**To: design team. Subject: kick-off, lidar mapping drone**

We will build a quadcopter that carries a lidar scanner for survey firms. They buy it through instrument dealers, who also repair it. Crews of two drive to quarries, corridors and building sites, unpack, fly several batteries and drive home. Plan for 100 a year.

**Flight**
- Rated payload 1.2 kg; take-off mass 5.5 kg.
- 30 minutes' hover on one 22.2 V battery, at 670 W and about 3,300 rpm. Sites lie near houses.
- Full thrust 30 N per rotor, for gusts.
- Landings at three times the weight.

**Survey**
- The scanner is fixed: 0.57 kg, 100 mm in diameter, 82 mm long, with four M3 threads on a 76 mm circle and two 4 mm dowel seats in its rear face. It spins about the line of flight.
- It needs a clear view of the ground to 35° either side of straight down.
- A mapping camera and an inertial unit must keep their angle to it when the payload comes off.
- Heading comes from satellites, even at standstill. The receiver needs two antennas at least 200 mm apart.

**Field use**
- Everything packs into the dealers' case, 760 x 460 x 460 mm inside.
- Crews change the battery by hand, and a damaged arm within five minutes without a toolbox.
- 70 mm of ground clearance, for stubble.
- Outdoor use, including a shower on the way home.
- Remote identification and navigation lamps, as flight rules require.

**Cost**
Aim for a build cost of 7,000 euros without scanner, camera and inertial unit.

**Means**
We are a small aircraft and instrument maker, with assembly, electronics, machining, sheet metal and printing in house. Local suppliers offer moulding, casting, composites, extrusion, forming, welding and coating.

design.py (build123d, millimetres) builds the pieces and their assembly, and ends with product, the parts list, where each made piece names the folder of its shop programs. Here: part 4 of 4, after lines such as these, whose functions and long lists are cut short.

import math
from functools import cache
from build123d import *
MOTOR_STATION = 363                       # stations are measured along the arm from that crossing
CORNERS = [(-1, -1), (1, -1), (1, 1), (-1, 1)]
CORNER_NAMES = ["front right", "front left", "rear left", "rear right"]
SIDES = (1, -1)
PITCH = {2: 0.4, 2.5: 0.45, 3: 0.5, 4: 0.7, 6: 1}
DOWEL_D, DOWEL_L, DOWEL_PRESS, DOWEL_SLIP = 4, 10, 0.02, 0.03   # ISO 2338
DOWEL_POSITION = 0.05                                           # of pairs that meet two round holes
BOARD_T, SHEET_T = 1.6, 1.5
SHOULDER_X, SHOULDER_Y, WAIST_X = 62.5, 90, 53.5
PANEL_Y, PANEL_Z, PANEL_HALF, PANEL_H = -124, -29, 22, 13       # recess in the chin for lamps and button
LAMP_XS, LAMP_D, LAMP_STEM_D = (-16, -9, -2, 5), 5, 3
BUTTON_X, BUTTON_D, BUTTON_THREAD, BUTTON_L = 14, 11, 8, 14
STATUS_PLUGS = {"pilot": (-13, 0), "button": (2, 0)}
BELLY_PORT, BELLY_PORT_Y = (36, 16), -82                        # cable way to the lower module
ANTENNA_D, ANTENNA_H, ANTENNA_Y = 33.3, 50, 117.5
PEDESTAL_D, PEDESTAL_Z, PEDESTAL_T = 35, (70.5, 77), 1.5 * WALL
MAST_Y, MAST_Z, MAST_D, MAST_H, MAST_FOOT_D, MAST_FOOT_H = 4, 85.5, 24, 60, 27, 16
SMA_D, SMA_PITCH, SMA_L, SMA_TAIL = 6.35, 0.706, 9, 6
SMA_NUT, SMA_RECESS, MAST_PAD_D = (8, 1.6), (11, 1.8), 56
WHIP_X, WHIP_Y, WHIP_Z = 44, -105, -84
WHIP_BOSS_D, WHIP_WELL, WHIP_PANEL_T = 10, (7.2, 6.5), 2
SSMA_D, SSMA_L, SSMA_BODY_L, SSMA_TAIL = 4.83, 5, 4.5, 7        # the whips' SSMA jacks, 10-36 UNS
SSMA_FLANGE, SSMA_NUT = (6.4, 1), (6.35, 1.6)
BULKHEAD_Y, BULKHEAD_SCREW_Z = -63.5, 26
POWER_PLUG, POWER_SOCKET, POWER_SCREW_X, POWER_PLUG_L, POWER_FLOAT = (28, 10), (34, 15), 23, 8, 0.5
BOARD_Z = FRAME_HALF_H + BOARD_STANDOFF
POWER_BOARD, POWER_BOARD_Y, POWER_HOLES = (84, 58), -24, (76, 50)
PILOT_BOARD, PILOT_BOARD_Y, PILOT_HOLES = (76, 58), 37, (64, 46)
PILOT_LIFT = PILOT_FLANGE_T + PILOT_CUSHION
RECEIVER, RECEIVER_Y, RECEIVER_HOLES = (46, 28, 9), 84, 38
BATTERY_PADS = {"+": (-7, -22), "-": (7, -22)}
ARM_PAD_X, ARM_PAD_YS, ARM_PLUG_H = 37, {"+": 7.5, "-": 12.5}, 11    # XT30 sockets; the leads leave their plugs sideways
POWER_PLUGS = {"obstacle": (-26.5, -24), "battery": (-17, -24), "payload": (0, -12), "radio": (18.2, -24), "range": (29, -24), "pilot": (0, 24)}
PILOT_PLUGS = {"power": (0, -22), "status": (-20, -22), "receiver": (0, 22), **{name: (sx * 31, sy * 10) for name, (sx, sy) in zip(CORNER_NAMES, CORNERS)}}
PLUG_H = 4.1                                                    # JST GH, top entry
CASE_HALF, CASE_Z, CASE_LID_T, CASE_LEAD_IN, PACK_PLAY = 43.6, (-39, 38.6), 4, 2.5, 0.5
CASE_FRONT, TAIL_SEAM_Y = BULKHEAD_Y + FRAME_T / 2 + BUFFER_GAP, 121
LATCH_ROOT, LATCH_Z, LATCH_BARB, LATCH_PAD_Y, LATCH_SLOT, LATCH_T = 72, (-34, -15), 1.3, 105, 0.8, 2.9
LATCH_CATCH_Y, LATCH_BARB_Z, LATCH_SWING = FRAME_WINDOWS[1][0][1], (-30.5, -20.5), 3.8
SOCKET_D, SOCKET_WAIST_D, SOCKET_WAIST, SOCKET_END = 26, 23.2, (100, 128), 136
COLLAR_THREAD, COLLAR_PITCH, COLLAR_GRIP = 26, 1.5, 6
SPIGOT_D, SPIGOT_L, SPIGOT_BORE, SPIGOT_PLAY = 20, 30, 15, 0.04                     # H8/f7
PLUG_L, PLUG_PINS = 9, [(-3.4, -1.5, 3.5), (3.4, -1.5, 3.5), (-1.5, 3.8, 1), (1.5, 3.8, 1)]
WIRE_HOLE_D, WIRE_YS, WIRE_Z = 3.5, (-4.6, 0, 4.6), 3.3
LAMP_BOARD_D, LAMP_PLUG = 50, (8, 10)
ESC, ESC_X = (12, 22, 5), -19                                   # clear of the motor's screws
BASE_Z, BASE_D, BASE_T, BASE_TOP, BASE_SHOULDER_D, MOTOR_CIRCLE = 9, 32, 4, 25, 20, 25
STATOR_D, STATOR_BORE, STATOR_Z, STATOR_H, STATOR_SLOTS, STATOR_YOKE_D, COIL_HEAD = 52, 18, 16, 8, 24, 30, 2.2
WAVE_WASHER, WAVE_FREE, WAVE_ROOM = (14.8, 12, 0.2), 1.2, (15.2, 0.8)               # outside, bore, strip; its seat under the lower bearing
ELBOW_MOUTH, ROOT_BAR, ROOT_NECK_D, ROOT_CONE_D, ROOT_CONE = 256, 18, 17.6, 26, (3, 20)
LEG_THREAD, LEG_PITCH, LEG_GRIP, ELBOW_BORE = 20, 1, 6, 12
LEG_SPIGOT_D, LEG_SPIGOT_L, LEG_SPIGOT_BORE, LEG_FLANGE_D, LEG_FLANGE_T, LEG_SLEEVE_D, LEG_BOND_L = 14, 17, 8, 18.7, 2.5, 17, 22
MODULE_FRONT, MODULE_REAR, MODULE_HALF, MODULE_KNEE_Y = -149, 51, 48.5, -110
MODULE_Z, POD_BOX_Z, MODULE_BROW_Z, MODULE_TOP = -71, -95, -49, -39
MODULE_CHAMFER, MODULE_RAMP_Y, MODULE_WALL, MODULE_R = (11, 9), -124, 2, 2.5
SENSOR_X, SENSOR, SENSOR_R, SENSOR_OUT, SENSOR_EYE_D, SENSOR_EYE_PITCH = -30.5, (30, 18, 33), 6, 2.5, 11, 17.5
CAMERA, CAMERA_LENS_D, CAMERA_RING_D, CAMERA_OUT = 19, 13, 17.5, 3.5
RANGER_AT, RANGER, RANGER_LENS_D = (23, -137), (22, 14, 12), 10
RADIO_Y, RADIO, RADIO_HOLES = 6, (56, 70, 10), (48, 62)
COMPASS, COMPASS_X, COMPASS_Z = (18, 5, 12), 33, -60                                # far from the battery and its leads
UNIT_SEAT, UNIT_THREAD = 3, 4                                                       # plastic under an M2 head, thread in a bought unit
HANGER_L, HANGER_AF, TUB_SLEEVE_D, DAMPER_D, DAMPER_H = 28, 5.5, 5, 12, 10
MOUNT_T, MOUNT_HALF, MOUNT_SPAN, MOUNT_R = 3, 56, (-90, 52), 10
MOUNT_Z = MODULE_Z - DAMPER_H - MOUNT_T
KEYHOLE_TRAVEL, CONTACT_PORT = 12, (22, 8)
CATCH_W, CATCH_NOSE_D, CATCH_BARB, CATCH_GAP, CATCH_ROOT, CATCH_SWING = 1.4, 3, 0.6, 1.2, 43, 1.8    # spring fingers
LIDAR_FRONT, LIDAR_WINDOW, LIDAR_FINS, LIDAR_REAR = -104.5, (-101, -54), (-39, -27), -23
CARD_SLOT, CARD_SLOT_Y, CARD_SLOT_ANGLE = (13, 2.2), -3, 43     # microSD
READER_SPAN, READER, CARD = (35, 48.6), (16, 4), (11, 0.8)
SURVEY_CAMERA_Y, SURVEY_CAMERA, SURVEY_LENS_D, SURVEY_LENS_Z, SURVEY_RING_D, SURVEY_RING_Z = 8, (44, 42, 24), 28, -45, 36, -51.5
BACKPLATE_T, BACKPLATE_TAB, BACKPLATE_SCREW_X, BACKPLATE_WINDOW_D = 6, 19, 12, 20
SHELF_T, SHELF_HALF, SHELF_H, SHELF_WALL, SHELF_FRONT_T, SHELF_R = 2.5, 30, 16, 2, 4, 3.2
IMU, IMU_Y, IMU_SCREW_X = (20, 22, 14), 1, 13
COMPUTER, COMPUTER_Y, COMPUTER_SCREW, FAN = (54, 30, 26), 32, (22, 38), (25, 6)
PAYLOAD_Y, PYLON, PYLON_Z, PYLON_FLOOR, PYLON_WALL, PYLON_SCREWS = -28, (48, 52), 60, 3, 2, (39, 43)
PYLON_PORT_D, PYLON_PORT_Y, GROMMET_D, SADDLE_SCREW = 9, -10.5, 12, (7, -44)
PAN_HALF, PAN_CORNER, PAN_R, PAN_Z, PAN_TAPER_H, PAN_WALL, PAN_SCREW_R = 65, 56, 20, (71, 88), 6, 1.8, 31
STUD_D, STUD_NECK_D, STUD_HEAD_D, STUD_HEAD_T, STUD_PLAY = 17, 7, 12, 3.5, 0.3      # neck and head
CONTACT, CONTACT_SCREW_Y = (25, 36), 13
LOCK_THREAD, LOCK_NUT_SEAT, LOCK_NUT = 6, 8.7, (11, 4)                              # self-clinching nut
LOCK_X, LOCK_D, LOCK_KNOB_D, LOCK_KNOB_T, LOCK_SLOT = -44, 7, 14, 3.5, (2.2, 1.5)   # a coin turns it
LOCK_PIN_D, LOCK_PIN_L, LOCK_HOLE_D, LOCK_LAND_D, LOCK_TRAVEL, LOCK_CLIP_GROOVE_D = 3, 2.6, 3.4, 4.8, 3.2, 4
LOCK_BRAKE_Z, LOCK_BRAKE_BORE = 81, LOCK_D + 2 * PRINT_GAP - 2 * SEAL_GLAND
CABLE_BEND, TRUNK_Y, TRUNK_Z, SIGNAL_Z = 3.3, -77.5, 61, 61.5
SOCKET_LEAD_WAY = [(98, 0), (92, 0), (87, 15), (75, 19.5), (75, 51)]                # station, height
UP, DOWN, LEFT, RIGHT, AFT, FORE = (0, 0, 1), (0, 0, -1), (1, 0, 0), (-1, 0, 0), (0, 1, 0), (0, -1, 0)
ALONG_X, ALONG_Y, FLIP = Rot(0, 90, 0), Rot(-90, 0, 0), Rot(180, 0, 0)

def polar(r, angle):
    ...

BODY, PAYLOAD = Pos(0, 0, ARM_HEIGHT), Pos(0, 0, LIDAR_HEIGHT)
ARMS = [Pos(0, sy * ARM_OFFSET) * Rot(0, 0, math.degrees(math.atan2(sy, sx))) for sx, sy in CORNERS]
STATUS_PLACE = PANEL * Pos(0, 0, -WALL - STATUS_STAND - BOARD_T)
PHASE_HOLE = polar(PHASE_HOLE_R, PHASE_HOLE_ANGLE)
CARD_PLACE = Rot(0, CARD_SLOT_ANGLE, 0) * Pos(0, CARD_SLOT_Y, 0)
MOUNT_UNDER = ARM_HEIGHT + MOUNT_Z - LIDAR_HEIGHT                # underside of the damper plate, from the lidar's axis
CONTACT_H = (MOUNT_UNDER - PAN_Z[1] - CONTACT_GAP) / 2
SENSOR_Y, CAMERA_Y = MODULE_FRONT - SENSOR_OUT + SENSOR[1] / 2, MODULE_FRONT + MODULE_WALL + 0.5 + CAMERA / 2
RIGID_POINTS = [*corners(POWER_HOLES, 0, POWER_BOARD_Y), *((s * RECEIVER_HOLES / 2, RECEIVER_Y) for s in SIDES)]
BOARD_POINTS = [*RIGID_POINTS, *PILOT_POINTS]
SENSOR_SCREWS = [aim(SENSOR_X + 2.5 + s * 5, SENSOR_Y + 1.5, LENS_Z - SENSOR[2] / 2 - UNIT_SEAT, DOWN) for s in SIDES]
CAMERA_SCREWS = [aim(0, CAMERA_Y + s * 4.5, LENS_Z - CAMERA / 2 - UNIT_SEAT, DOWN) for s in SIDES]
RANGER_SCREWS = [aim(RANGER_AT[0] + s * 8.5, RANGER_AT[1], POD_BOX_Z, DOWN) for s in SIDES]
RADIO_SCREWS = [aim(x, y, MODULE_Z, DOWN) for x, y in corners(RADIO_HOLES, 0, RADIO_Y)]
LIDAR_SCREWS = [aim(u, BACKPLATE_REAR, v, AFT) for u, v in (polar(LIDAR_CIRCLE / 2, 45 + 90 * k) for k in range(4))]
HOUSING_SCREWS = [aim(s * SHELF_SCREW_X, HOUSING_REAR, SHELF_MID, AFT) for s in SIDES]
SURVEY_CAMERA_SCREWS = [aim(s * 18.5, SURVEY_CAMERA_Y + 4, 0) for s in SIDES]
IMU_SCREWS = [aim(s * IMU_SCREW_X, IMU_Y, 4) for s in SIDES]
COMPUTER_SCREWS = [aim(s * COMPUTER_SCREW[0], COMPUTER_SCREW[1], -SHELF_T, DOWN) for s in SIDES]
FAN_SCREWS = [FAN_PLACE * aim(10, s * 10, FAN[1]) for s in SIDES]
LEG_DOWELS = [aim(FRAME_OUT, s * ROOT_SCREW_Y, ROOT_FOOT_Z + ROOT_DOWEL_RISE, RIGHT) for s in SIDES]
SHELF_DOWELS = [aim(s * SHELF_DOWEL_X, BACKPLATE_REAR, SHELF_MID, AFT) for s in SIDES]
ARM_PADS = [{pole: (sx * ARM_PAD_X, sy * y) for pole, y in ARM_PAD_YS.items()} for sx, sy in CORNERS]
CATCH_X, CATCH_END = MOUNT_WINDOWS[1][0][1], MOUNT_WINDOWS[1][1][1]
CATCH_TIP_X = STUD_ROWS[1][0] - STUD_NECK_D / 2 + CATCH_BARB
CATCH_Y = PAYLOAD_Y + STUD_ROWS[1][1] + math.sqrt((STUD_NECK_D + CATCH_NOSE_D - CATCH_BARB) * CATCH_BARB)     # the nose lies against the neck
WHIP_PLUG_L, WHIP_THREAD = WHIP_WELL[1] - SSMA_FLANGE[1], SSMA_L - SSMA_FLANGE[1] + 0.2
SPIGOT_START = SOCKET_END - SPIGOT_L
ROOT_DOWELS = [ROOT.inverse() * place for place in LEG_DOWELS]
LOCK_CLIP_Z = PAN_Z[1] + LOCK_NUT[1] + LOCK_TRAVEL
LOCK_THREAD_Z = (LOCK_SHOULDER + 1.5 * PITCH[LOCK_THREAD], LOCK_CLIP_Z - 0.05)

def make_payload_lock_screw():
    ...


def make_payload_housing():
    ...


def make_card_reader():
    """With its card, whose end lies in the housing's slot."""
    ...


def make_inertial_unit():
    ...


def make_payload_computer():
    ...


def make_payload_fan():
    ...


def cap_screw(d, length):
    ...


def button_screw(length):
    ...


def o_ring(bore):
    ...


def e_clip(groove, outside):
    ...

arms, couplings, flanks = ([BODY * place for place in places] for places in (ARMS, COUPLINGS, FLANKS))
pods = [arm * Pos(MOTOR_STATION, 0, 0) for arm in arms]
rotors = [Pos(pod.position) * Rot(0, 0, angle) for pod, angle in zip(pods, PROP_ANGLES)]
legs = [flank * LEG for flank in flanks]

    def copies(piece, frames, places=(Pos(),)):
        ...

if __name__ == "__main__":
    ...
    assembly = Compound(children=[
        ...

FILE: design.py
        *copies(button_screw(8), [PAYLOAD], SURVEY_CAMERA_SCREWS),  # Camera screw, thread lock
        PAYLOAD * make_inertial_unit(),  # Inertial unit-1
        *copies(cap_screw(2, 6), [PAYLOAD], IMU_SCREWS),  # Inertial unit screw, thread lock
        PAYLOAD * make_payload_computer(),  # Payload computer-1
        *copies(button_screw(8), [PAYLOAD], COMPUTER_SCREWS),  # Computer screw, thread lock
        PAYLOAD * make_payload_fan(),  # Payload fan-1
        *copies(cap_screw(2, 10), [PAYLOAD], FAN_SCREWS),  # Fan screw, thread lock
        PAYLOAD * make_payload_housing(),  # Payload housing-1
        PAYLOAD * make_card_reader(),  # Card reader-1
        *copies(button_screw(8), [PAYLOAD], HOUSING_SCREWS),  # Housing screw, thread lock
        PAYLOAD * Pos(LOCK_X, PAYLOAD_Y, 0) * make_payload_lock_screw(),  # Payload lock screw-1
        PAYLOAD * Pos(LOCK_X, PAYLOAD_Y, LOCK_BRAKE_Z) * o_ring(LOCK_BRAKE_BORE),  # Payload lock O-ring-1
        PAYLOAD * Pos(LOCK_X, PAYLOAD_Y, LOCK_CLIP_Z) * e_clip(LOCK_CLIP_GROOVE_D, 9),  # Payload lock clip-1
    ])

    # ============================================================ product
    GREY, BLACK, ANODISED, CARBON = "#6c7074 paint", "#1b1b1c plastic", "#19191a anodised aluminium", "#202022 plastic"
    ALU, SHEET = "aluminium 6061-T6", "aluminium 5052-H32"

    def xyz(place, point=(0, 0, 0)):
        return [round(v, 3) for v in (place * Pos(*point)).position]

    def way(place, direction=UP):
        return [round(v, 5) for v in (place * Pos(*direction)).position - place.position]

    def made(name, material, finish, **more):
        return {name: {"folder": name.lower().replace(" ", "_"), "material": material, "finish": finish, **more}}

    def bought(name, what, finish, material, grams, **more):
        return {name: {"bought": what, "finish": finish, "material": material, "grams": grams, **more}}

    def thread(male, d, pitch, place, z0, z1):
        return {"male": male, "d": d, "pitch": pitch, "from": xyz(place, (0, 0, z0)), "to": xyz(place, (0, 0, z1))}

    def tapped_for(screws, d, start, depth):
        return [thread(False, d, PITCH[d], screw, -start, -start - depth) for screw in screws]

    def standard(size, *names, **more):
        return {name: {"bought": size, **more} for name in names}

    def names(piece, *numbers):
        return [f"{piece}-{n}" for n in numbers]

    def run(piece, count, set_number=0):
        """The copies of a piece that belong to one arm, leg or side."""
        return names(piece, *range(set_number * count + 1, (set_number + 1) * count + 1))

    def put(pieces, source, travel, **more):
        return {"put": [pieces] if isinstance(pieces, str) else pieces, "from": list(source), "travel": travel, **more}

    def group(name, first, *steps):
        return {"group": name, "steps": [{"put": [first] if isinstance(first, str) else first}, *steps]}

    LOCK, PATCH = ", thread lock", ", nylon patch"      # liquid thread lock would crack the sensors' cases
    LIDAR = "32-channel spinning lidar with motor and encoder, 12 V 10 W"
    STATOR = "wound outrunner stator 5208, 24 slots, 280 rpm/V, 22 V 550 W"
    pieces = {
        **made("Floor plate", SHEET, ANODISED), **made("Deck", SHEET, ANODISED), **made("Side frame", ALU, ANODISED), **made("Bulkhead", ALU, ANODISED),
        **made("Arm socket", ALU, ANODISED, threads=[thread(True, COLLAR_THREAD, COLLAR_PITCH, ALONG_X, SOCKET_WAIST[1], SOCKET_END)]),
        **made("Arm collar", ALU, ANODISED, threads=[thread(False, COLLAR_THREAD, COLLAR_PITCH, ALONG_X, SOCKET_END - COLLAR_GRIP, SOCKET_END)]),
        **made("Arm spigot", ALU, ANODISED), **made("Motor pod", ALU, ANODISED), **made("Motor base", ALU, ANODISED), **made("Rotor bell", ALU, ANODISED),
        **made("Bearing sleeve", ALU, "aluminium"), **made("Tub sleeve", ALU, "aluminium"), **made("Rotor shaft", "stainless steel 303", "stainless steel"), **made("Hub disc", SHEET, "aluminium"),
        **made("Light dome", "PA12", "white plastic"), **made("Leg root", ALU, ANODISED), **made("Leg spigot", ALU, ANODISED), **made("Skid tee", ALU, ANODISED),
        **made("Leg socket", ALU, ANODISED, threads=[thread(True, LEG_THREAD, LEG_PITCH, Pos(), ELBOW_MOUTH, ELBOW_MOUTH + LEG_GRIP)]),
        **made("Leg collar", ALU, ANODISED, threads=[thread(False, LEG_THREAD, LEG_PITCH, Pos(), ELBOW_MOUTH, ELBOW_MOUTH + LEG_GRIP)]),
        **made("Skid sleeve", "foam", "#333335 plastic"),
        **made("Lower hull", "PA12", GREY), **made("Upper hull", "PA12", GREY), **made("Nose hood", "PA12", GREY), **made("Roof cover", "PA12", GREY),
        **made("Battery case", "PA12", GREY), **made("Battery lid", "PA12", BLACK), **made("Module top", "PA12", BLACK), **made("Module tub", "PA12", BLACK),
        **made("Damper plate", ALU, ANODISED), **made("Payload plate", SHEET, ANODISED), **made("Payload stud", ALU, ANODISED), **made("Payload pylon", ALU, ANODISED),
        **made("Payload pan", "PA12", BLACK), **made("Payload saddle", "PA12", BLACK), **made("Payload housing", "PA12", BLACK),
        **made("Lidar backplate", ALU, ANODISED), **made("Sensor shelf", ALU, ANODISED),
        **made("Payload lock screw", "stainless steel 303", "blackened steel", threads=[thread(True, LOCK_THREAD, PITCH[LOCK_THREAD], Pos(), *LOCK_THREAD_Z)]),
        **made("Power board", "FR4", "green"), **made("Autopilot board", "FR4", "green"), **made("Status board", "FR4", "green"), **made("Lamp board", "FR4", "white"),
        **bought("Front arm tube", "carbon fibre tube 20 x 18, ground h9, cut and drilled, lacquered orange up to the clamp", "#f03208 paint", "carbon fibre", 15),
        **bought("Rear arm tube", "carbon fibre tube 20 x 18, ground h9, cut and drilled", CARBON, "carbon fibre", 15),
        **bought("Leg tube", "carbon fibre tube 16 x 14, cut and drilled", CARBON, "carbon fibre", 17), **bought("Skid tube", "carbon fibre tube 10 x 8", CARBON, "carbon fibre", 14),
        **bought("Anticlockwise propeller", "carbon propeller 18.5 x 6.1 inch, anticlockwise", CARBON, "carbon fibre", 28),
        **bought("Clockwise propeller", "carbon propeller 18.5 x 6.1 inch, clockwise", CARBON, "carbon fibre", 28),
        **bought("Motor stator", STATOR, "steel", "electrical steel M270-35A", 52), **bought("Motor winding", STATOR, "copper", "copper", 32),
        **bought("Motor magnet ring", "outrunner rotor ring 5208 with 28 magnets N42SH", "steel", "steel", 26),
        **bought("Speed controller", "potted sensorless brushless speed controller, 6S 26 V 35 A, DShot, two switched outputs, sockets for the phases", "#14306b plastic", "FR4", 7),
        **bought("Arm plug", "keyed insert plug, 2 power poles 30 A and 2 signal poles, male, clip-in crimp contacts", "#d8a520 plastic", "PA6", 4),
        **bought("Arm receptacle", "keyed insert receptacle, 2 power poles 30 A and 2 signal poles, female, with leads and their plugs", "#d8a520 plastic", "PA6", 4),
        **bought("Shaft spacer", "steel spacer ring 6 x 8.5 x 2", "steel", "stainless steel 304", 0.4),
        **bought("Wave washer", f"wave spring washer for a 15 mm bearing, strip {WAVE_WASHER[2]}, {WAVE_FREE} free, 15 N at {WAVE_ROOM[1]}", "steel", "stainless spring steel 301", 0.1, flexible=True),
        **bought("Battery pack", "lithium-ion battery 6S4P 21700, 22.2 V 19 Ah 420 Wh, with protection board, anti-spark switch, 125 A fuse and thermistor", "#2f6fb0 plastic", "steel", 1720),
        **bought("Battery socket", "blind-mate blade battery socket with 0.5 mm of float, 2 power poles 120 A and 4 signal poles, clip-in crimp contacts", BLACK, "PA6", 12),
        **bought("GNSS receiver", "dual-antenna RTK GNSS receiver with remote ID, 5 V 1.5 W", "steel", "FR4", 16),
        **bought("GNSS antenna", "helical multiband GNSS antenna, SMA", BLACK, "PC", 24, threads=[thread(False, SMA_D, SMA_PITCH, Pos(), SMA_RECESS[1], SMA_L - PEDESTAL_T + 1)]),
        **bought("Mast antenna", "helical remote ID antenna, SMA", BLACK, "PC", 16, threads=[thread(False, SMA_D, SMA_PITCH, Pos(), SMA_RECESS[1], SMA_L - PEDESTAL_T + 1)]),
        **bought("Antenna jack", "SMA bulkhead jack 50 ohm", "brass", "brass", 3, threads=[thread(True, SMA_D, SMA_PITCH, Pos(), 0, SMA_L)]),
        **bought("Antenna nut", "panel nut 1/4-36", "brass", "brass", 0.3, threads=[thread(False, SMA_D, SMA_PITCH, Pos(), 0, SMA_NUT[1])]),
        **bought("Whip antenna", "2.4 GHz sleeve dipole whip antenna, SSMA", BLACK, "TPU", 2, threads=[thread(False, SSMA_D, SMA_PITCH, Pos(), -WHIP_PLUG_L, WHIP_THREAD - WHIP_PLUG_L)]),
        **bought("Whip jack", "SSMA bulkhead jack 50 ohm, with lead", "brass", "brass", 1.5,
                 threads=[thread(True, SSMA_D, SMA_PITCH, Pos(), SSMA_FLANGE[1], SSMA_L), thread(True, SSMA_D, SMA_PITCH, Pos(), 0, -SSMA_BODY_L)]),
        **bought("Whip nut", "panel nut 10-36", "brass", "brass", 0.2, threads=[thread(False, SSMA_D, SMA_PITCH, Pos(), 0, SSMA_NUT[1])]),
        **bought("Light pipe", "light pipe 3 mm, domed", "#55585c plastic", "PC", 0.1),
        **bought("Power button", "sealed push button switch M8, 24 V 1 A", "#3c3e41 plastic", "PA6", 3, threads=[thread(True, BUTTON_THREAD, 0.75, Pos(), 0, -8)]),
        **bought("Button nut", "panel nut M8 x 0.75", "steel", "stainless steel 304", 0.6, threads=[thread(False, BUTTON_THREAD, 0.75, Pos(), 0, 2)]),
        **bought("Obstacle sensor", "time-of-flight obstacle sensor, 5 V 1 W", "#242426 plastic", "PC", 15, threads=tapped_for(SENSOR_SCREWS, 2, UNIT_SEAT, UNIT_THREAD)),
        **bought("Pilot camera", "pilot's camera 19 mm, 5 V 1 W", "#3a3a3d plastic", "PC", 8, threads=tapped_for(CAMERA_SCREWS, 2, UNIT_SEAT, UNIT_THREAD)),
        **bought("Rangefinder", "laser rangefinder, 5 V 0.5 W", BLACK, "PC", 6, threads=tapped_for(RANGER_SCREWS, 2, UNIT_SEAT, UNIT_THREAD)),
        **bought("Radio", "2.4 GHz 2 x 2 MIMO radio, 12 V 6 W", "aluminium", "aluminium", 55, threads=tapped_for(RADIO_SCREWS, 2, UNIT_SEAT, UNIT_THREAD)),
        **bought("Compass", "three-axis compass module, CAN, 5 V 0.1 W", BLACK, "PC", 2),
        **bought("Hanger", "hexagon spacer M3 x 28, male and female, nylon patch", "aluminium", "aluminium", 2,
                 threads=[thread(True, 3, PITCH[3], Pos(), 0, 6), thread(False, 3, PITCH[3], Pos(), -HANGER_L, 8 - HANGER_L)]),
        **bought("Damper", "silicone gel vibration bush 12 x 16 for a 3 mm plate", "black rubber", "silicone", 1.3),
        **bought("Damper ferrule", "flanged ferrule 5 x 9 for M3", "blackened steel", "steel", 1.6),
        **bought("Autopilot bush", "silicone gel vibration bush 9 x 5.6 for a 1.6 mm board", "blue rubber", "silicone", 0.3),
        **bought("Autopilot ferrule", "flanged ferrule 4 x 3.3 for M3", "brass", "brass", 0.35),
        **bought("Roof gasket", "self-adhesive closed-cell foam tape 2.5 x 1.5", "black rubber", "foam", 0.4),
        **bought("Battery buffer", "self-adhesive foam pad 8 x 16 x 3", "black rubber", "foam", 0.1),
        **bought("Roof screw" + LOCK, "button head sealing screw M3 x 10, with an O-ring under its head", "blackened steel", "steel", 0.8, threads=[thread(True, 3, PITCH[3], Pos(), 0, -10)]),
        **{name: {"bought": what, "finish": BLACK, "material": "PA6", "grams": 6, "threads": [thread(False, 2, PITCH[2], Pos(0, s * CONTACT_SCREW_Y), 0, CONTACT_H) for s in SIDES]}
           for name, what in (("Spring contact block", "spring-pin connector, 10 poles 3 A"), ("Pad contact block", "target pad connector, 10 poles 3 A"))},
        **bought("Lidar body", LIDAR, "#262627 paint", "aluminium", 330, threads=tapped_for(LIDAR_SCREWS, 3, BACKPLATE_T, 6)),
        **bought("Lidar window", LIDAR, "#101012 plastic", "PC", 35), **bought("Lidar turret", LIDAR, "aluminium", "aluminium", 200),
        **bought("Survey camera", "20 megapixel mapping camera with lens, 12 V 4 W", BLACK, "aluminium", 110, threads=tapped_for(SURVEY_CAMERA_SCREWS, 3, SHELF_T, 6)),
        **bought("Inertial unit", "survey-grade inertial measurement unit, 5 V 1 W", "#b8362a paint", "aluminium", 20),
        **bought("Payload computer", "payload computer with storage and heat sink, 12 V 10 W", "aluminium", "aluminium", 75,
                 threads=[*tapped_for(COMPUTER_SCREWS, 3, SHELF_T, 6), *tapped_for(FAN_SCREWS, 2, FAN[1], UNIT_THREAD + 1)]),
        **bought("Card reader", "microSD card reader, USB, with a 256 GB card", BLACK, "PC", 2),
        **bought("Payload fan", "fan 25 x 6, 5 V 0.4 W", BLACK, "PBT-GF30", 4),
        **bought("Grommet", "cable grommet 6 x 9 for a 3 mm wall", "black rubber", "rubber EPDM", 0.4),
        **bought("Phase grommet", "sleeved cable grommet 5.5 x 7.5 for a 2 mm wall", "black rubber", "silicone", 0.3),
        **bought("Deck grommet", "edge grommet strip for 1.5 mm sheet", "black rubber", "rubber EPDM", 1),
        **standard("ORING 19.5x1.5", "Arm collar O-ring"), **standard("ORING 14.5x1.5", "Leg collar O-ring"), **standard("ORING 5x1.5", "Payload lock O-ring"),
        **standard("BEARING 696", "Bearing outer ring", "Bearing inner ring"), **standard("DIN6799 5", "Shaft clip"), **standard("ORING 17x1.5", "Arm seal"),
        **standard("ISO2338 3x5", "Arm key pin", "Leg key pin", "Leg tube pin", "Shelf dowel"), **standard("ISO2338 4x10", "Leg dowel", "Backplate dowel"), **standard("ISO2338 2x4", "Arm tube pin"),
        **standard("CLINCH M6", "Lock nut"), **standard("DIN6799 4", "Payload lock clip"), **standard("ISO4026 M3x4", "Plug screw" + LOCK, "Receptacle screw" + LOCK),
        **standard("STANDOFF M3x6", "Board standoff"), **standard("STANDOFF M3x25", "Roof standoff"), **standard("ISO4032 M2.5", "Tee nut"),
        **standard("ISO10642 M3x12", "Socket screw" + LOCK, "Shelf screw" + LOCK), **standard("ISO10642 M4x12", "Leg screw" + LOCK), **standard("ISO10642 M3x8", "Motor screw" + LOCK),
        **standard("ISO7380 M3x6", *(name + LOCK for name in ("Floor screw", "Deck screw", "Board screw"))),
        **standard("ISO7380 M3x8", *(name + LOCK for name in ("Battery socket screw", "Pylon screw", "Camera screw", "Computer screw", "Housing screw"))),
        **standard("ISO7380 M3x10", "Rear hull screw" + LOCK), **standard("ISO7380 M3x12", *(name + LOCK for name in ("Bulkhead screw", "Front hull screw", "Autopilot screw"))),
        **standard("ISO7380 M3x16", "Pan screw" + LOCK), **standard("ISO7380 M3x25", "Damper screw" + LOCK),
        **standard("ISO4762 M2x6", "Sensor screw" + PATCH, "Spring contact screw" + LOCK, "Pad contact screw" + LOCK, "Inertial unit screw" + LOCK), **standard("ISO4762 M2x10", "Fan screw" + LOCK),
        **standard("ISO4762 M2.5x8", "Clamp screw" + LOCK, "Lamp board screw" + LOCK), **standard("ISO4762 M2.5x10", "Tee screw" + LOCK),
        **standard("ISO4762 M3x10", "Backplate screw" + LOCK, "Lidar screw" + LOCK), **standard("ISO4762 M3x12", "Hub screw" + LOCK), **standard("ISO4762 M4x8", "Stud screw" + LOCK),
        **standard("TAPPING 2.9x9.5", "Hood screw", "Module screw", "Saddle screw"), **standard("TAPPING 2.2x6.5", "Status board screw", "Battery lid screw"),
    }

    bodies, joints, drives, order = {"frame": ["Floor plate-1"]}, [], [], []
    # The nose hood and the cell pack are bedded in silicone sealant.
    joins = [*([name, other, how] for piece, count, other, how in (
        ("Board standoff", len(BOARD_POINTS), "Deck-1", "press"), ("Roof standoff", 4, "Deck-1", "press"), ("Light pipe", len(LAMP_XS), "Lower hull-1", "glue"),
        ("Battery buffer", 2, "Bulkhead-1", "glue"), ("Autopilot bush", 4, "Autopilot board-1", "snap"), ("Damper", 4, "Damper plate-1", "snap"), ("Tub sleeve", 4, "Module tub-1", "press"),
        ("Backplate dowel", 4, "Lidar backplate-1", "press"), ("Shelf dowel", 4, "Sensor shelf-1", "press")) for name in run(piece, count)),
             *([f"{a}-1", f"{b}-1", how] for a, b, how in (
        ("Lock nut", "Payload plate", "press"), ("Grommet", "Payload pylon", "snap"), ("Deck grommet", "Deck", "snap"), ("Roof gasket", "Upper hull", "glue"), ("Nose hood", "Upper hull", "glue"),
        ("Compass", "Module top", "glue"), ("Card reader", "Payload housing", "glue"), ("Battery pack", "Battery case", "glue")))]

    # Chassis, hulls and lower module
    order.append({"put": ["Floor plate-1"]})
    for i, (flank, sockets) in enumerate(zip(flanks, ((1, 2), (3, 0)))):
        n, outward, inward = i + 1, way(flank, LEFT), way(flank, RIGHT)
        joins.append([f"Leg root-{n}", f"Leg socket-{n}", "weld"])  # TIG, all round the mitre; then reamed and anodised
        joins += [[name, f"Leg root-{n}", "press"] for name in run("Leg dowel", 2, i)]
        order.append(group(f"elbow {n}", f"Leg root-{n}", put(f"Leg socket-{n}", way(legs[i], DOWN), 20), put(run("Leg dowel", 2, i), inward, 15)))
        order.append(group(f"side {n}", f"Side frame-{n}", put([f"Arm socket-{k + 1}" for k in sockets], outward, 20), put(run("Socket screw" + LOCK, 8, i), inward, 20),
                           *(put(f"Arm receptacle-{k + 1}", way(arms[k], LEFT), 50) for k in sockets), *(put(f"Receptacle screw{LOCK}-{k + 1}", way(couplings[k], AFT), 10) for k in sockets),
                           put(f"@elbow {n}", outward, 20), put(run("Leg screw" + LOCK, 2, i), inward, 20)))
        order.append(put(f"@side {n}", UP, 40))
    order += [
        put(run("Floor screw" + LOCK, 4), DOWN, 15), put(run("Hanger", 4), DOWN, 15),
        group("bulkhead", "Bulkhead-1", put("Battery socket-1", FORE, 20), put(run("Battery socket screw" + LOCK, 2), FORE, 15), put(run("Battery buffer", 2), AFT, 10)),
        put("@bulkhead", UP, 90), put(run("Bulkhead screw" + LOCK, 2), LEFT, 20), put(run("Bulkhead screw" + LOCK, 2, 1), RIGHT, 20),
        group("deck", "Deck-1", put([*run("Board standoff", len(BOARD_POINTS)), *run("Roof standoff", 4)], DOWN, 35), put("Deck grommet-1", UP, 10)),
        put("@deck", UP, 20), put(run("Deck screw" + LOCK, 8), UP, 15),
        group("autopilot", "Autopilot board-1", put(run("Autopilot bush", 4), UP, 10), put(run("Autopilot ferrule", 4), UP, 10), put(run("Autopilot ferrule", 4, 1), DOWN, 10)),
        put(["Power board-1", "GNSS receiver-1"], UP, 30), put(run("Board screw" + LOCK, len(RIGID_POINTS)), UP, 15), put("@autopilot", UP, 30), put(run("Autopilot screw" + LOCK, 4), UP, 20),
        group("lower hull", "Lower hull-1", put(run("Light pipe", len(LAMP_XS)), FORE, 30), put("Power button-1", FORE, 40), put("Button nut-1", AFT, 30),
              put("Status board-1", AFT, 30), put(run("Status board screw", 2), AFT, 15)),
        put("@lower hull", DOWN, 100), put(run("Rear hull screw" + LOCK, 2), DOWN, 20),
        group("module top", "Module top-1", put("Compass-1", AFT, 10)), put("@module top", DOWN, 50), put(run("Front hull screw" + LOCK, 2), DOWN, 40),
        group("module", "Module tub-1", put(run("Tub sleeve", 4), DOWN, 10), put(run("Whip jack", 2), DOWN, 20), put(run("Whip nut", 2), UP, 15), put(["Obstacle sensor-1", "Pilot camera-1", "Rangefinder-1", "Radio-1"], UP, 50),
              put(run("Sensor screw" + PATCH, 10), DOWN, 30)),
        put("@module", DOWN, 50), put(run("Module screw", 2), DOWN, 45),
        group("mount", "Damper plate-1", put(run("Damper", 4), UP, 10), put(run("Damper ferrule", 4), UP, 15), put(run("Damper ferrule", 4, 1), DOWN, 15),
              put("Spring contact block-1", DOWN, 10), put(run("Spring contact screw" + LOCK, 2), UP, 15)),
        put("@mount", DOWN, 30), put(run("Damper screw" + LOCK, 4), DOWN, 30), put(run("Whip antenna", 2), DOWN, 15),
        group("hood", "Nose hood-1", put("Antenna jack-1", DOWN, 60), put("Antenna nut-1", UP, 15), put("GNSS antenna-1", UP, 15)),
        group("upper hull", "Upper hull-1", put("Antenna jack-2", DOWN, 90), put("Antenna nut-2", UP, 15), put("GNSS antenna-2", UP, 15), put("@hood", UP, 50), put(run("Hood screw", 2), DOWN, 60)),
        put("@upper hull", UP, 110), put("Roof gasket-1", UP, 20),
        group("roof", "Roof cover-1", put("Antenna jack-3", DOWN, 30), put("Antenna nut-3", UP, 15), put("Mast antenna-1", UP, 15)), put("@roof", UP, 40), put(run("Roof screw" + LOCK, 4), UP, 25),
    ]

    # Legs: each is keyed into its socket and drawn in by its collar.
    # A collar leaves its thread after a few turns, slides the rest of its range, and stays on its leg or arm
    for i, leg in enumerate(legs):
        n, up, down, side = i + 1, way(leg), way(leg, DOWN), ("left", "right")[i]
        sleeves, pins = run("Skid sleeve", 2, i), run("Leg tube pin", 2, i)
        bodies[f"{side} leg"] = [*(f"{piece}-{n}" for piece in ("Leg spigot", "Leg key pin", "Leg collar O-ring", "Leg tube", "Skid tee", "Tee screw" + LOCK, "Tee nut", "Skid tube")), *sleeves, *pins]
        bodies[f"{side} leg collar"] = [f"Leg collar-{n}"]
        joins += [[f"Leg key pin-{n}", f"Leg spigot-{n}", "press"], [f"Leg tube-{n}", f"Leg spigot-{n}", "glue"], [f"Leg tube-{n}", f"Skid tee-{n}", "clamp"],
                  [f"Skid tube-{n}", f"Skid tee-{n}", "glue"], [pins[0], f"Leg spigot-{n}", "glue"], [pins[1], f"Skid tee-{n}", "glue"], *([sleeve, f"Skid tube-{n}", "press"] for sleeve in sleeves)]
        at, turns = xyz(leg, (0, 0, ELBOW_MOUTH)), 360 * (LEG_SPIGOT_L + 3) / LEG_PITCH
        joints += [{"name": f"{side} leg", "type": "slide", "on": "frame", "moves": f"{side} leg", "at": at, "axis": down, "range": [0, LEG_SPIGOT_L + 2], "comes_out": True, "lifted": True,
                    "after": {f"{side} leg collar": turns}, "holds_by": [f"Leg collar-{n}", f"Leg spigot-{n}"]},
                   {"name": f"{side} leg collar", "type": "screw", "on": "frame", "moves": f"{side} leg collar", "at": at, "axis": down, "pitch": LEG_PITCH, "range": [0, turns],
                    "comes_out": True, "holds_by": [f"Leg collar-{n}", f"Leg socket-{n}"]}]
        order += [group(f"skid {n}", f"Skid tee-{n}", put(f"Skid tube-{n}", FORE, 180), put(sleeves[0], FORE, 160), put(sleeves[1], AFT, 160)),
                  group(f"leg {n}", f"Leg spigot-{n}", put(f"Leg key pin-{n}", way(leg, LEFT), 10), put(f"Leg collar O-ring-{n}", down, 45),
                        put(f"Leg collar-{n}", down, 60), put(f"Leg tube-{n}", down, 40),
                        put(f"@skid {n}", down, 30), put(pins, way(leg, RIGHT), 10), put(f"Tee screw{LOCK}-{n}", way(leg, LEFT), 15), put(f"Tee nut-{n}", way(leg, RIGHT), 10)),
                  put(f"@leg {n}", down, 30)]

    # Arms, each with its direct-drive rotor. Diagonal rotors turn the same way.
    for i, (corner, arm, pod) in enumerate(zip(CORNER_NAMES, arms, pods)):
        n, out, back = i + 1, way(arm, LEFT), way(arm, RIGHT)
        arm_tube = ("Front arm tube-1", "Front arm tube-2", "Rear arm tube-1", "Rear arm tube-2")[i]
        prop = f"{('Anticlockwise', 'Clockwise')[i % 2]} propeller-{i // 2 + 1}"
        outer, inner, pins = (run(piece, 2, i) for piece in ("Bearing outer ring", "Bearing inner ring", "Arm tube pin"))
        clamp_screws, motor_screws, lamp_screws, hub_screws = (run(piece + LOCK, count, i) for piece, count in (("Clamp screw", 2), ("Motor screw", 4), ("Lamp board screw", 3), ("Hub screw", 2)))
        fixed = ("Arm spigot", "Arm key pin", "Arm seal", "Arm collar O-ring", "Arm plug", "Plug screw" + LOCK, "Motor pod", "Phase grommet", "Motor base", "Motor stator", "Motor winding", "Wave washer",
                 "Speed controller", "Lamp board", "Light dome")
        bodies[f"{corner} arm"] = [*(f"{piece}-{n}" for piece in fixed), arm_tube, *pins, *outer, *clamp_screws, *motor_screws, *lamp_screws]
        bodies[f"{corner} collar"] = [f"Arm collar-{n}"]
        bodies[f"{corner} rotor"] = [*(f"{piece}-{n}" for piece in ("Rotor bell", "Motor magnet ring", "Rotor shaft", "Bearing sleeve", "Shaft spacer", "Shaft clip", "Hub disc")), prop, *inner, *hub_screws]
        joins += [*([f"{a}-{n}", f"{b}-{n}", how] for a, b, how in (
            ("Arm key pin", "Arm spigot", "press"), ("Phase grommet", "Motor pod", "snap"), ("Motor stator", "Motor base", "glue"),
            ("Motor magnet ring", "Rotor bell", "glue"), ("Rotor shaft", "Rotor bell", "glue"), ("Speed controller", "Motor pod", "glue"), ("Light dome", "Motor pod", "snap"))),
            [arm_tube, f"Arm spigot-{n}", "glue"], [arm_tube, f"Motor pod-{n}", "clamp"], [pins[0], f"Arm spigot-{n}", "glue"], [pins[1], f"Motor pod-{n}", "glue"],
            [outer[1], f"Motor base-{n}", "glue"], *([ring, f"Rotor shaft-{n}", "press"] for ring in inner)]
        at, turns = xyz(arm, (SOCKET_END, 0, 0)), 360 * (SPIGOT_L + 9) / COLLAR_PITCH
        joints += [{"name": f"{corner} arm", "type": "slide", "on": "frame", "moves": f"{corner} arm", "at": at, "axis": out, "range": [0, SPIGOT_L + 8], "comes_out": True,
                    "after": {f"{corner} collar": turns}, "holds_by": [f"Arm collar-{n}", f"Arm spigot-{n}"]},
                   {"name": f"{corner} collar", "type": "screw", "on": "frame", "moves": f"{corner} collar", "at": at, "axis": out, "pitch": COLLAR_PITCH, "range": [0, turns],
                    "comes_out": True, "holds_by": [f"Arm collar-{n}", f"Arm socket-{n}"]},
                   {"name": f"{corner} rotor", "type": "hinge", "on": f"{corner} arm", "moves": f"{corner} rotor", "at": xyz(pod, (0, 0, STATOR_Z)), "axis": list((UP, DOWN)[i % 2])}]
        drives.append({"joint": f"{corner} rotor", "by": [f"Motor stator-{n}", f"Motor magnet ring-{n}"], "rated": 0.55, "peak": 0.9, "speed": 6 * 4900})
        # Each bearing is pressed on by its inner ring, while its outer ring slides in the base; the upper one is set in retaining compound.
        # The controller's leads are fed through neck and tube, and their contacts clipped into the plug, which goes in last.
        order += [group(f"bell {n}", f"Rotor bell-{n}", put(f"Motor magnet ring-{n}", DOWN, 15), put(f"Rotor shaft-{n}", DOWN, 25)),
                  group(f"motor {n}", f"Motor base-{n}", put([f"Motor stator-{n}", f"Motor winding-{n}"], UP, 20), put(f"@bell {n}", UP, 30), put([outer[1], inner[1]], DOWN, 25),
                        put(f"Bearing sleeve-{n}", DOWN, 20), put([outer[0], inner[0]], DOWN, 15), put(f"Shaft spacer-{n}", DOWN, 10), put(f"Shaft clip-{n}", way(rotors[i], RIGHT), 15)),
                  group(f"pod {n}", f"Motor pod-{n}", put([f"Phase grommet-{n}", f"Wave washer-{n}"], UP, 15), put(f"@motor {n}", UP, 25), put(motor_screws, DOWN, 20),
                        put(f"Speed controller-{n}", DOWN, 15), put(f"Lamp board-{n}", DOWN, 15), put(lamp_screws, DOWN, 15), put(f"Light dome-{n}", DOWN, 20)),
                  group(f"arm {n}", f"Arm spigot-{n}", put(f"Arm seal-{n}", back, 25), put(f"Arm key pin-{n}", way(couplings[i], AFT), 10), put(f"Arm collar O-ring-{n}", out, 50),
                        put(f"Arm collar-{n}", out, 80), put(arm_tube, out, 40), put(f"@pod {n}", out, 35), put(pins, UP, 10), put(clamp_screws, way(arm, FORE), 15),
                        put(f"Arm plug-{n}", back, 20), put(f"Plug screw{LOCK}-{n}", way(couplings[i], AFT), 10)),
                  put(f"@arm {n}", out, 50), put(prop, UP, 15), put(f"Hub disc-{n}", UP, 10), put(hub_screws, UP, 15)]

    # The payload slides out of its keyholes once its lock screw is backed off to the clip; the battery once both latches are pressed.
    bodies["payload"] = [*(f"{piece}-1" for piece in ("Payload plate", "Lock nut", "Pad contact block", "Payload pan", "Payload pylon", "Grommet", "Payload saddle", "Lidar backplate", "Lidar body",
                                                    "Lidar window", "Sensor shelf", "Survey camera", "Inertial unit", "Payload computer", "Payload fan", "Payload housing", "Card reader")),
                         *(name for piece in ("Payload stud", "Backplate dowel", "Shelf dowel", *(f"{part} screw{LOCK}" for part in ("Pan", "Stud", "Pylon", "Lidar", "Shelf"))) for name in run(piece, 4)),
                         *(name for piece in ("Saddle screw", *(f"{part} screw{LOCK}" for part in ("Pad contact", "Fan", "Housing", "Backplate", "Camera", "Inertial unit", "Computer")))
                           for name in run(piece, 2))]
    bodies["payload lock"] = ["Payload lock screw-1", "Payload lock O-ring-1", "Payload lock clip-1"]
    bodies["battery"] = ["Battery case-1", "Battery lid-1", "Battery pack-1", *run("Battery lid screw", 4)]
    turns = round(360 * LOCK_TRAVEL / PITCH[LOCK_THREAD])
    latches = [{"name": f"{side} latch", "of": "Battery case-1", "box": [[min(x), LATCH_ROOT, LATCH_Z[0] - LATCH_SLOT / 2], [max(x), TAIL_SEAM_Y - LATCH_SLOT / 2, LATCH_Z[1] + LATCH_SLOT / 2]],
                "at": [s * (CASE_HALF - LATCH_T / 2), LATCH_ROOT, sum(LATCH_Z) / 2], "axis": [0, 0, s], "range": [0, LATCH_SWING]}
               for side, s in zip(("left", "right"), SIDES) for x in [(s * (CASE_HALF - LATCH_T - 1), s * SHOULDER_X)]]
    catches = [{"name": f"{side} catch", "of": "Damper plate-1", "box": [[min(x), CATCH_Y - (CATCH_NOSE_D + CATCH_GAP) / 2, -1], [max(x), CATCH_ROOT, MOUNT_T + 1]],
                "at": [s * (CATCH_X + CATCH_W / 2), CATCH_ROOT, MOUNT_T / 2], "axis": [0, 0, -s], "range": [0, CATCH_SWING]}
               for side, s in zip(("left", "right"), SIDES) for x in [(s * (CATCH_X - 1), s * (CATCH_TIP_X + CATCH_BARB / 2))]]
    stops = [{"joint": "payload lock", "at": turns, "between": ["Payload lock clip-1", "Lock nut-1"]}]
    joints += [{"name": "payload", "type": "slide", "on": "frame", "moves": "payload", "at": xyz(PAYLOAD, (0, PAYLOAD_Y, MOUNT_UNDER)), "axis": list(AFT),
                "range": [0, KEYHOLE_TRAVEL + (STUD_HEAD_D + 1 - STUD_NECK_D) / 2], "after": {"payload lock": turns, **{limb["name"]: CATCH_SWING for limb in catches}},
                "holds_by": ["Payload lock screw-1", "Damper plate-1"]},
               {"name": "payload lock", "type": "screw", "on": "payload", "moves": "payload lock", "at": xyz(PAYLOAD, (LOCK_X, PAYLOAD_Y, PAN_Z[1])), "axis": list(DOWN),
                "pitch": PITCH[LOCK_THREAD], "range": [0, turns], "holds_by": ["Payload lock O-ring-1", "Payload pan-1"]},
               {"name": "battery", "type": "slide", "on": "frame", "moves": "battery", "at": xyz(BODY), "axis": list(AFT), "range": [0, TAIL_SEAM_Y - CASE_FRONT + 10], "comes_out": True,
                "after": {limb["name"]: LATCH_SWING for limb in latches}}]
    bodies["lidar turret"] = ["Lidar turret-1"]
    joints.append({"name": "lidar turret", "type": "hinge", "on": "payload", "moves": "lidar turret", "at": xyz(PAYLOAD, (0, LIDAR_WINDOW[1], 0)), "axis": list(AFT)})
    drives.append({"joint": "lidar turret", "by": ["Lidar body-1", "Lidar turret-1"], "rated": 0.02, "peak": 0.05, "speed": 360 * 20})
    order += [
        group("shelf", "Sensor shelf-1", put(run("Shelf dowel", 2), DOWN, 25), put(run("Shelf dowel", 2, 1), UP, 10)),
        group("housing", "Payload housing-1", put("Card reader-1", way(CARD_PLACE, RIGHT), 20)),
        group("computer", "Payload computer-1", put("Payload fan-1", LEFT, 10), put(run("Fan screw" + LOCK, 2), LEFT, 15)),
        group("pylon", "Payload pylon-1", put("Grommet-1", DOWN, 10), put("Payload saddle-1", DOWN, 10), put(run("Saddle screw", 2), UP, 40)),
        group("top plate", "Payload plate-1", put(["Lock nut-1", *run("Payload stud", 4), "Pad contact block-1"], UP, 10),
              put([*run("Stud screw" + LOCK, 4), *run("Pad contact screw" + LOCK, 2)], DOWN, 15), put("Payload pan-1", DOWN, 20), put(run("Pan screw" + LOCK, 4), DOWN, 20)),
        group("payload", "Lidar backplate-1", put(run("Backplate dowel", 2), FORE, 15), put(run("Backplate dowel", 2, 1), AFT, 15), put("@shelf", AFT, 30), put(run("Shelf screw" + LOCK, 4), FORE, 20),
              put(["Lidar body-1", "Lidar window-1", "Lidar turret-1"], FORE, 40), put(run("Lidar screw" + LOCK, 4), AFT, 20),
              put("Inertial unit-1", UP, 30), put(run("Inertial unit screw" + LOCK, 2), UP, 30),
              put("Survey camera-1", DOWN, 30), put(run("Camera screw" + LOCK, 2), UP, 30), put("@computer", UP, 30), put(run("Computer screw" + LOCK, 2), DOWN, 25),
              put("@pylon", UP, 30), put(run("Backplate screw" + LOCK, 2), UP, 40),
              put("@housing", AFT, 90), put(run("Housing screw" + LOCK, 2), AFT, 15), put("@top plate", UP, 25), put(run("Pylon screw" + LOCK, 4), UP, 15)),
        {"put": ["@payload"], "path": [[0, KEYHOLE_TRAVEL, 0], [0, 0, -20]]},
        group("lock", "Payload lock screw-1", put("Payload lock O-ring-1", UP, 25)), {"put": ["@lock"], "path": [[0, 0, -31], [-40, 0, 0]]}, put("Payload lock clip-1", RIGHT, 25),
        group("battery", "Battery case-1", put("Battery pack-1", FORE, 200), put("Battery lid-1", FORE, 20), put(run("Battery lid screw", 4), FORE, 15)), put("@battery", AFT, 220),
    ]

    def lead(d, colour, body, place, *points, cores=1):
        """A cable in straight runs between points; each corner is bent to CABLE_BEND diameters."""
        points = [(place * Pos(*point)).position for point in points]
        ways = [(b - a).normalized() for a, b in zip(points, points[1:])]
        marks = [(points[0], ways[0])]
        for corner, before, after in zip(points[1:], ways, ways[1:]):
            tangent = CABLE_BEND * d * math.tan(math.radians(before.get_angle(after)) / 2)
            marks += [(corner - before * tangent, before), (corner + after * tangent, after)]
        marks.append((points[-1], ways[-1]))
        marks = [mark for mark, last in zip(marks, [None, *marks]) if last is None or (mark[0] - last[0]).length > 0.05]
        return {"d": d, "cores": cores, "finish": f"{colour} rubber", "through": [[body, [round(v, 2) for v in at], [round(v, 4) for v in heading]] for at, heading in marks]}

    def riser(at, board_y, height, plug=PLUG_H):
        """From a plug or pad on the deck's boards straight up to a height."""
        return [(at[0], board_y + at[1], z) for z in (BOARD_Z + BOARD_T + plug, height)]

    def shaft(x, depth):
        """Down through the deck and the nose bay to a depth."""
        return [(x, TRUNK_Y, TRUNK_Z), (x, TRUNK_Y, 20), (0.7 * x, BELLY_PORT_Y, -10), (0.7 * x, BELLY_PORT_Y, depth)]

    def frame_lead(d, cores, colour, *points):
        return lead(d, colour, "frame", BODY, *points, cores=cores)

    def payload_lead(d, cores, colour, *points):
        return lead(d, colour, "payload", PAYLOAD, *points, cores=cores)

    # Rails
    #   22.2 V (25.2 V full), 30 A in hover, 100 A peak: battery, through its 125 A fuse and switch and the 120 A socket, by two 6 mm2 leads to the power board.
    #   12 V 4 A: step-down converter on the power board, for the radio and, through a 3 A fuse in clips, the payload.
    #   5 V 3 A: step-down converter on the power board, for autopilot, receiver, obstacle sensor, rangefinder and compass.
    #   3.3 V 0.5 A: regulator on the autopilot board, for controller, two gyroscopes, barometer and status lamps.
    # Loads, their drivers and cables
    #   Each motor (at peak 462 W at the shaft, 24.5 A from the battery, 26 A in its phases): the 35 A speed controller in its pod, by three plugged phase leads;
    #     it needs no encoder and brakes through the same bridge.
    #   Each speed controller: two 1.5 mm2 leads from an XT30 socket on the power board and a DShot pair from the autopilot, through the plug in the arm's coupling.
    #   Each lamp board: the switched outputs of its speed controller, by a four-core lead.
    #   Power button: a pair to the status board, and on through the status, link and battery data cables to the battery's switch, which cuts every drive.
    #   Status lamps: autopilot outputs, by the status cable. Receiver: autopilot serial port, and a coaxial cable to each of three antennas.
    #   Obstacle sensor, rangefinder: 5 V and the autopilot's CAN bus, each by a four-core cable from the power board; the bus runs on from the rangefinder to the compass.
    #   Battery gauge and switch: CAN bus and button line, by a three-core cable from the power board; their return is the battery's minus lead.
    #   Radio: 12 V and serial from the power board, by a six-core cable; a coaxial cable to the jack of each whip; it feeds the pilot's camera by a four-core cable.
    #   Payload: 12 V, CAN, and the receiver's time pulse and time message from the power board to the spring contacts, and from their pads to the payload computer.
    #   Lidar (with its motor and encoder), survey camera, inertial unit, card reader and fan: the payload computer, each by its own cable. The survey is written to the card.
    POLES = {"+": "red", "-": "black"}
    socket_y, radio_front, radio_z = BULKHEAD_Y - 9, RADIO_Y - RADIO[1] / 2, MODULE_Z + UNIT_SEAT + 6
    status_y, computer_front = STATUS_PLACE.position.Y + PLUG_H, COMPUTER_Y - COMPUTER[1] / 2
    receiver_top, ranger_top, jack_drop = BOARD_Z + RECEIVER[2], POD_BOX_Z + UNIT_SEAT + RANGER[2], PEDESTAL_T + SMA_TAIL - 2
    pilot_plug, arm_plug_z = PILOT_LIFT + PLUG_H, BOARD_Z + BOARD_T + ARM_PLUG_H
    reader_top = xyz(CARD_PLACE, (READER_SPAN[0] + 3, 0, READER[1] / 2))
    power = {name: riser(at, POWER_BOARD_Y, TRUNK_Z) for name, at in POWER_PLUGS.items()}
    cables = [
        *(frame_lead(3.6, 1, POLES[pole], (at[0], socket_y, POWER_SOCKET[1] / 2), (at[0], socket_y, TRUNK_Z), *riser(at, POWER_BOARD_Y, TRUNK_Z, 0)[::-1]) for pole, at in BATTERY_PADS.items()),
        frame_lead(2, 3, "grey", *power["battery"], (-13, socket_y, TRUNK_Z), (-13, socket_y, POWER_SOCKET[1] / 2)),
        frame_lead(1.2, 12, "grey", *power["pilot"], *riser(PILOT_PLUGS["power"], PILOT_BOARD_Y, TRUNK_Z, pilot_plug)[::-1]),
        frame_lead(2, 5, "grey", *riser(PILOT_PLUGS["receiver"], PILOT_BOARD_Y, TRUNK_Z, pilot_plug), (0, RECEIVER_Y - 8, TRUNK_Z), (0, RECEIVER_Y - 8, receiver_top)),
        frame_lead(2.4, 7, "grey", *riser(PILOT_PLUGS["status"], PILOT_BOARD_Y, TRUNK_Z + 4, pilot_plug), (-17, -58, TRUNK_Z + 4), (-19.5, TRUNK_Y, TRUNK_Z + 4), (-19.5, TRUNK_Y, 20),
                   (STATUS_PLUGS["pilot"][0], -95, PANEL_Z), (STATUS_PLUGS["pilot"][0], status_y, PANEL_Z)),
        frame_lead(1.6, 2, "black", (BUTTON_X, PANEL_Y + BUTTON_L, PANEL_Z), (BUTTON_X, -103, PANEL_Z), (STATUS_PLUGS["button"][0], -103, PANEL_Z), (STATUS_PLUGS["button"][0], status_y, PANEL_Z)),
        frame_lead(2, 4, "black", *power["obstacle"], *shaft(-16, -60), (-20, -115, -66), (-20, SENSOR_Y + SENSOR[1] / 2, -66)),
        frame_lead(2, 4, "black", *power["range"], (21.5, -56, TRUNK_Z), *shaft(18, -60), (20, RANGER_AT[1], -66), (20, RANGER_AT[1], ranger_top)),
        frame_lead(1.6, 4, "black", (28, RANGER_AT[1] + 2, ranger_top), (28, RANGER_AT[1] + 2, COMPASS_Z), (28, MODULE_FRONT + MODULE_WALL + COMPASS[1], COMPASS_Z)),
        frame_lead(2.4, 6, "black", *power["radio"], *shaft(14, radio_z), (10, radio_front, radio_z)),
        frame_lead(3, 10, "black", *power["payload"], *shaft(0, -49), (0, -56, MODULE_Z - 3), (0, PAYLOAD_Y, MODULE_Z - 3), (0, PAYLOAD_Y, MOUNT_Z)),
        frame_lead(2, 4, "black", (-5, CAMERA_Y + CAMERA / 2, -66), (-5, -105, -66), (-8, -70, radio_z - 2), (-8, radio_front, radio_z - 2)),
        *(frame_lead(1.4, 2, "black", (s * WHIP_X, WHIP_Y, WHIP_Z + WHIP_WELL[1] + SSMA_TAIL), (s * WHIP_X, WHIP_Y, radio_z), (s * 22, -70, radio_z), (s * 22, radio_front, radio_z)) for s in SIDES),
        frame_lead(1.8, 2, "brown", (0, 2.75 - ANTENNA_Y, PEDESTAL_Z[0] - jack_drop), (0, -110, PEDESTAL_Z[0] - jack_drop), (0, -100, 57), (0, -70, 68), (8, 20, 68), (8, RECEIVER_Y, 66), (8, RECEIVER_Y, receiver_top)),
        frame_lead(1.8, 2, "brown", (0, ANTENNA_Y - 2.75, PEDESTAL_Z[1] - jack_drop), (0, 110, PEDESTAL_Z[1] - jack_drop), (0, RECEIVER_Y + 8, 62), (0, RECEIVER_Y + 8, receiver_top)),
        frame_lead(1.8, 2, "brown", (0, MAST_Y + 2.75, MAST_Z - jack_drop), (0, 25, MAST_Z - jack_drop), (-8, RECEIVER_Y, 66), (-8, RECEIVER_Y, receiver_top)),
        payload_lead(3, 10, "black", (0, PAYLOAD_Y, PAN_Z[1]), (0, PAYLOAD_Y, 80), (0, PYLON_PORT_Y, 69), (0, PYLON_PORT_Y, 21), (0, computer_front, 21)),
        payload_lead(3, 8, "black", (6, LIDAR_REAR, 33), (6, -10, 33), (16, 8, 14), (16, computer_front, 14)),
        payload_lead(1.6, 4, "grey", (-6, IMU_Y, IMU[2]), (-6, IMU_Y, 21), (-6, computer_front, 21)),
        payload_lead(2.4, 6, "black", (-SURVEY_CAMERA[0] / 2, 22, -21), (-37, 22, -21), (-37, 22, 10), (-COMPUTER[0] / 2, 22, 10)),
        payload_lead(1.6, 4, "grey", reader_top, (35, CARD_SLOT_Y, -18), (35, CARD_SLOT_Y, 20), (21, 6, 20), (21, computer_front, 20)),
        *(payload_lead(0.8, 1, colour, (30, COMPUTER_Y - FAN[0] / 2, z), (30, 12, z), (23, 12, z), (23, computer_front, z)) for colour, z in zip(POLES.values(), (8, 9))),
    ]
    for corner, (sx, sy), arm, pod, pads in zip(CORNER_NAMES, CORNERS, ARMS, pods, ARM_PADS):
        body, esc_rear = f"{corner} arm", ESC_X - ESC[0] / 2
        ends = {pole: [(x + sx * aside, POWER_BOARD_Y + y + sy * 6, arm_plug_z - 1), (x, POWER_BOARD_Y + y, arm_plug_z)] for (pole, (x, y)), aside in zip(pads.items(), (11, 6))}
        ends["signal"] = [(sx * 45, 15 + 45 * sy, SIGNAL_Z), *riser(PILOT_PLUGS[corner], PILOT_BOARD_Y, SIGNAL_Z, pilot_plug)[::-1]]
        for y, (use, d, cores, colour) in zip(WIRE_YS[::sx * sy], (("+", 2.2, 1, "red"), ("signal", 1.6, 2, "white"), ("-", 2.2, 1, "black"))):
            way_out = [xyz(arm, (s, y / 2, z)) for s, z in SOCKET_LEAD_WAY]
            cables += [frame_lead(d, cores, colour, *way_out, *ends[use]),
                       lead(d, colour, body, pod, (SPIGOT_START + PLUG_L - MOTOR_STATION, y, WIRE_Z), (esc_rear, y, WIRE_Z), cores=cores)]
        for k, y in enumerate((-3, -6, -9)):
            drop = [u + v for u, v in zip(PHASE_HOLE, polar(1.3, 15 + 120 * k))]
            cables.append(lead(2, "black", body, pod, (*drop, STATOR_Z - COIL_HEAD), (*drop, 2.6), (-5, y, 2.6), (ESC_X + ESC[0] / 2, y, 2.6)))
        cables.append(lead(1.6, "grey", body, pod, (ESC_X + ESC[0] / 2, LAMP_PLUG[1], 2.5), (LAMP_PLUG[0] - 2.5, LAMP_PLUG[1], 2.5), cores=4))

    tolerances = {piece: {"features": [{"at": xyz(place, (0, 0, depth)), "d": DOWEL_D, "position": DOWEL_POSITION} for place in places]}
                  for piece, places, depth in (("Side frame", LEG_DOWELS, 2), ("Leg root", ROOT_DOWELS, -2), ("Lidar backplate", SHELF_DOWELS, -2), ("Sensor shelf", SHELF_DOWELS, 2))}

    product = {
        "name": "Survey quadcopter drone with lidar", "yearly": 100, "pieces": pieces, "bodies": bodies, "joins": joins, "joints": joints, "stops": stops, "limbs": [*latches, *catches],
        "drives": drives, "order": order, "cables": cables, "tolerances": tolerances,
        "balances": True, "tools": [{"on": "Damper plate-1", "at": xyz(BODY, (0, PAYLOAD_Y, MOUNT_Z)), "payload_kg": 1.2}],
        "show": [{"light": True, "seconds": 0.5}, {"move": {f"{corner} rotor": 720 for corner in CORNER_NAMES}, "seconds": 2},
                 {"move": {**{f"{corner} rotor": 3600 for corner in CORNER_NAMES}, "lidar turret": 1440}, "seconds": 4, "steady": True}],
        "spec": {"grams": 5500, "volts": 22.2, "watts": 670, "run_hours": 0.5, "use": "outdoor", "rpm": 3300,
                 # Full thrust of each rotor, and a landing at three times the weight.
                 "loads": [*({"on": f"Motor pod-{i + 1}", "newtons": 30, "way": list(UP), "at": xyz(pod, (0, 0, BASE_Z))} for i, pod in enumerate(pods)),
                           *({"on": f"Skid tee-{i + 1}", "newtons": 90, "way": list(UP), "at": xyz(leg)} for i, leg in enumerate(legs))]},
    }
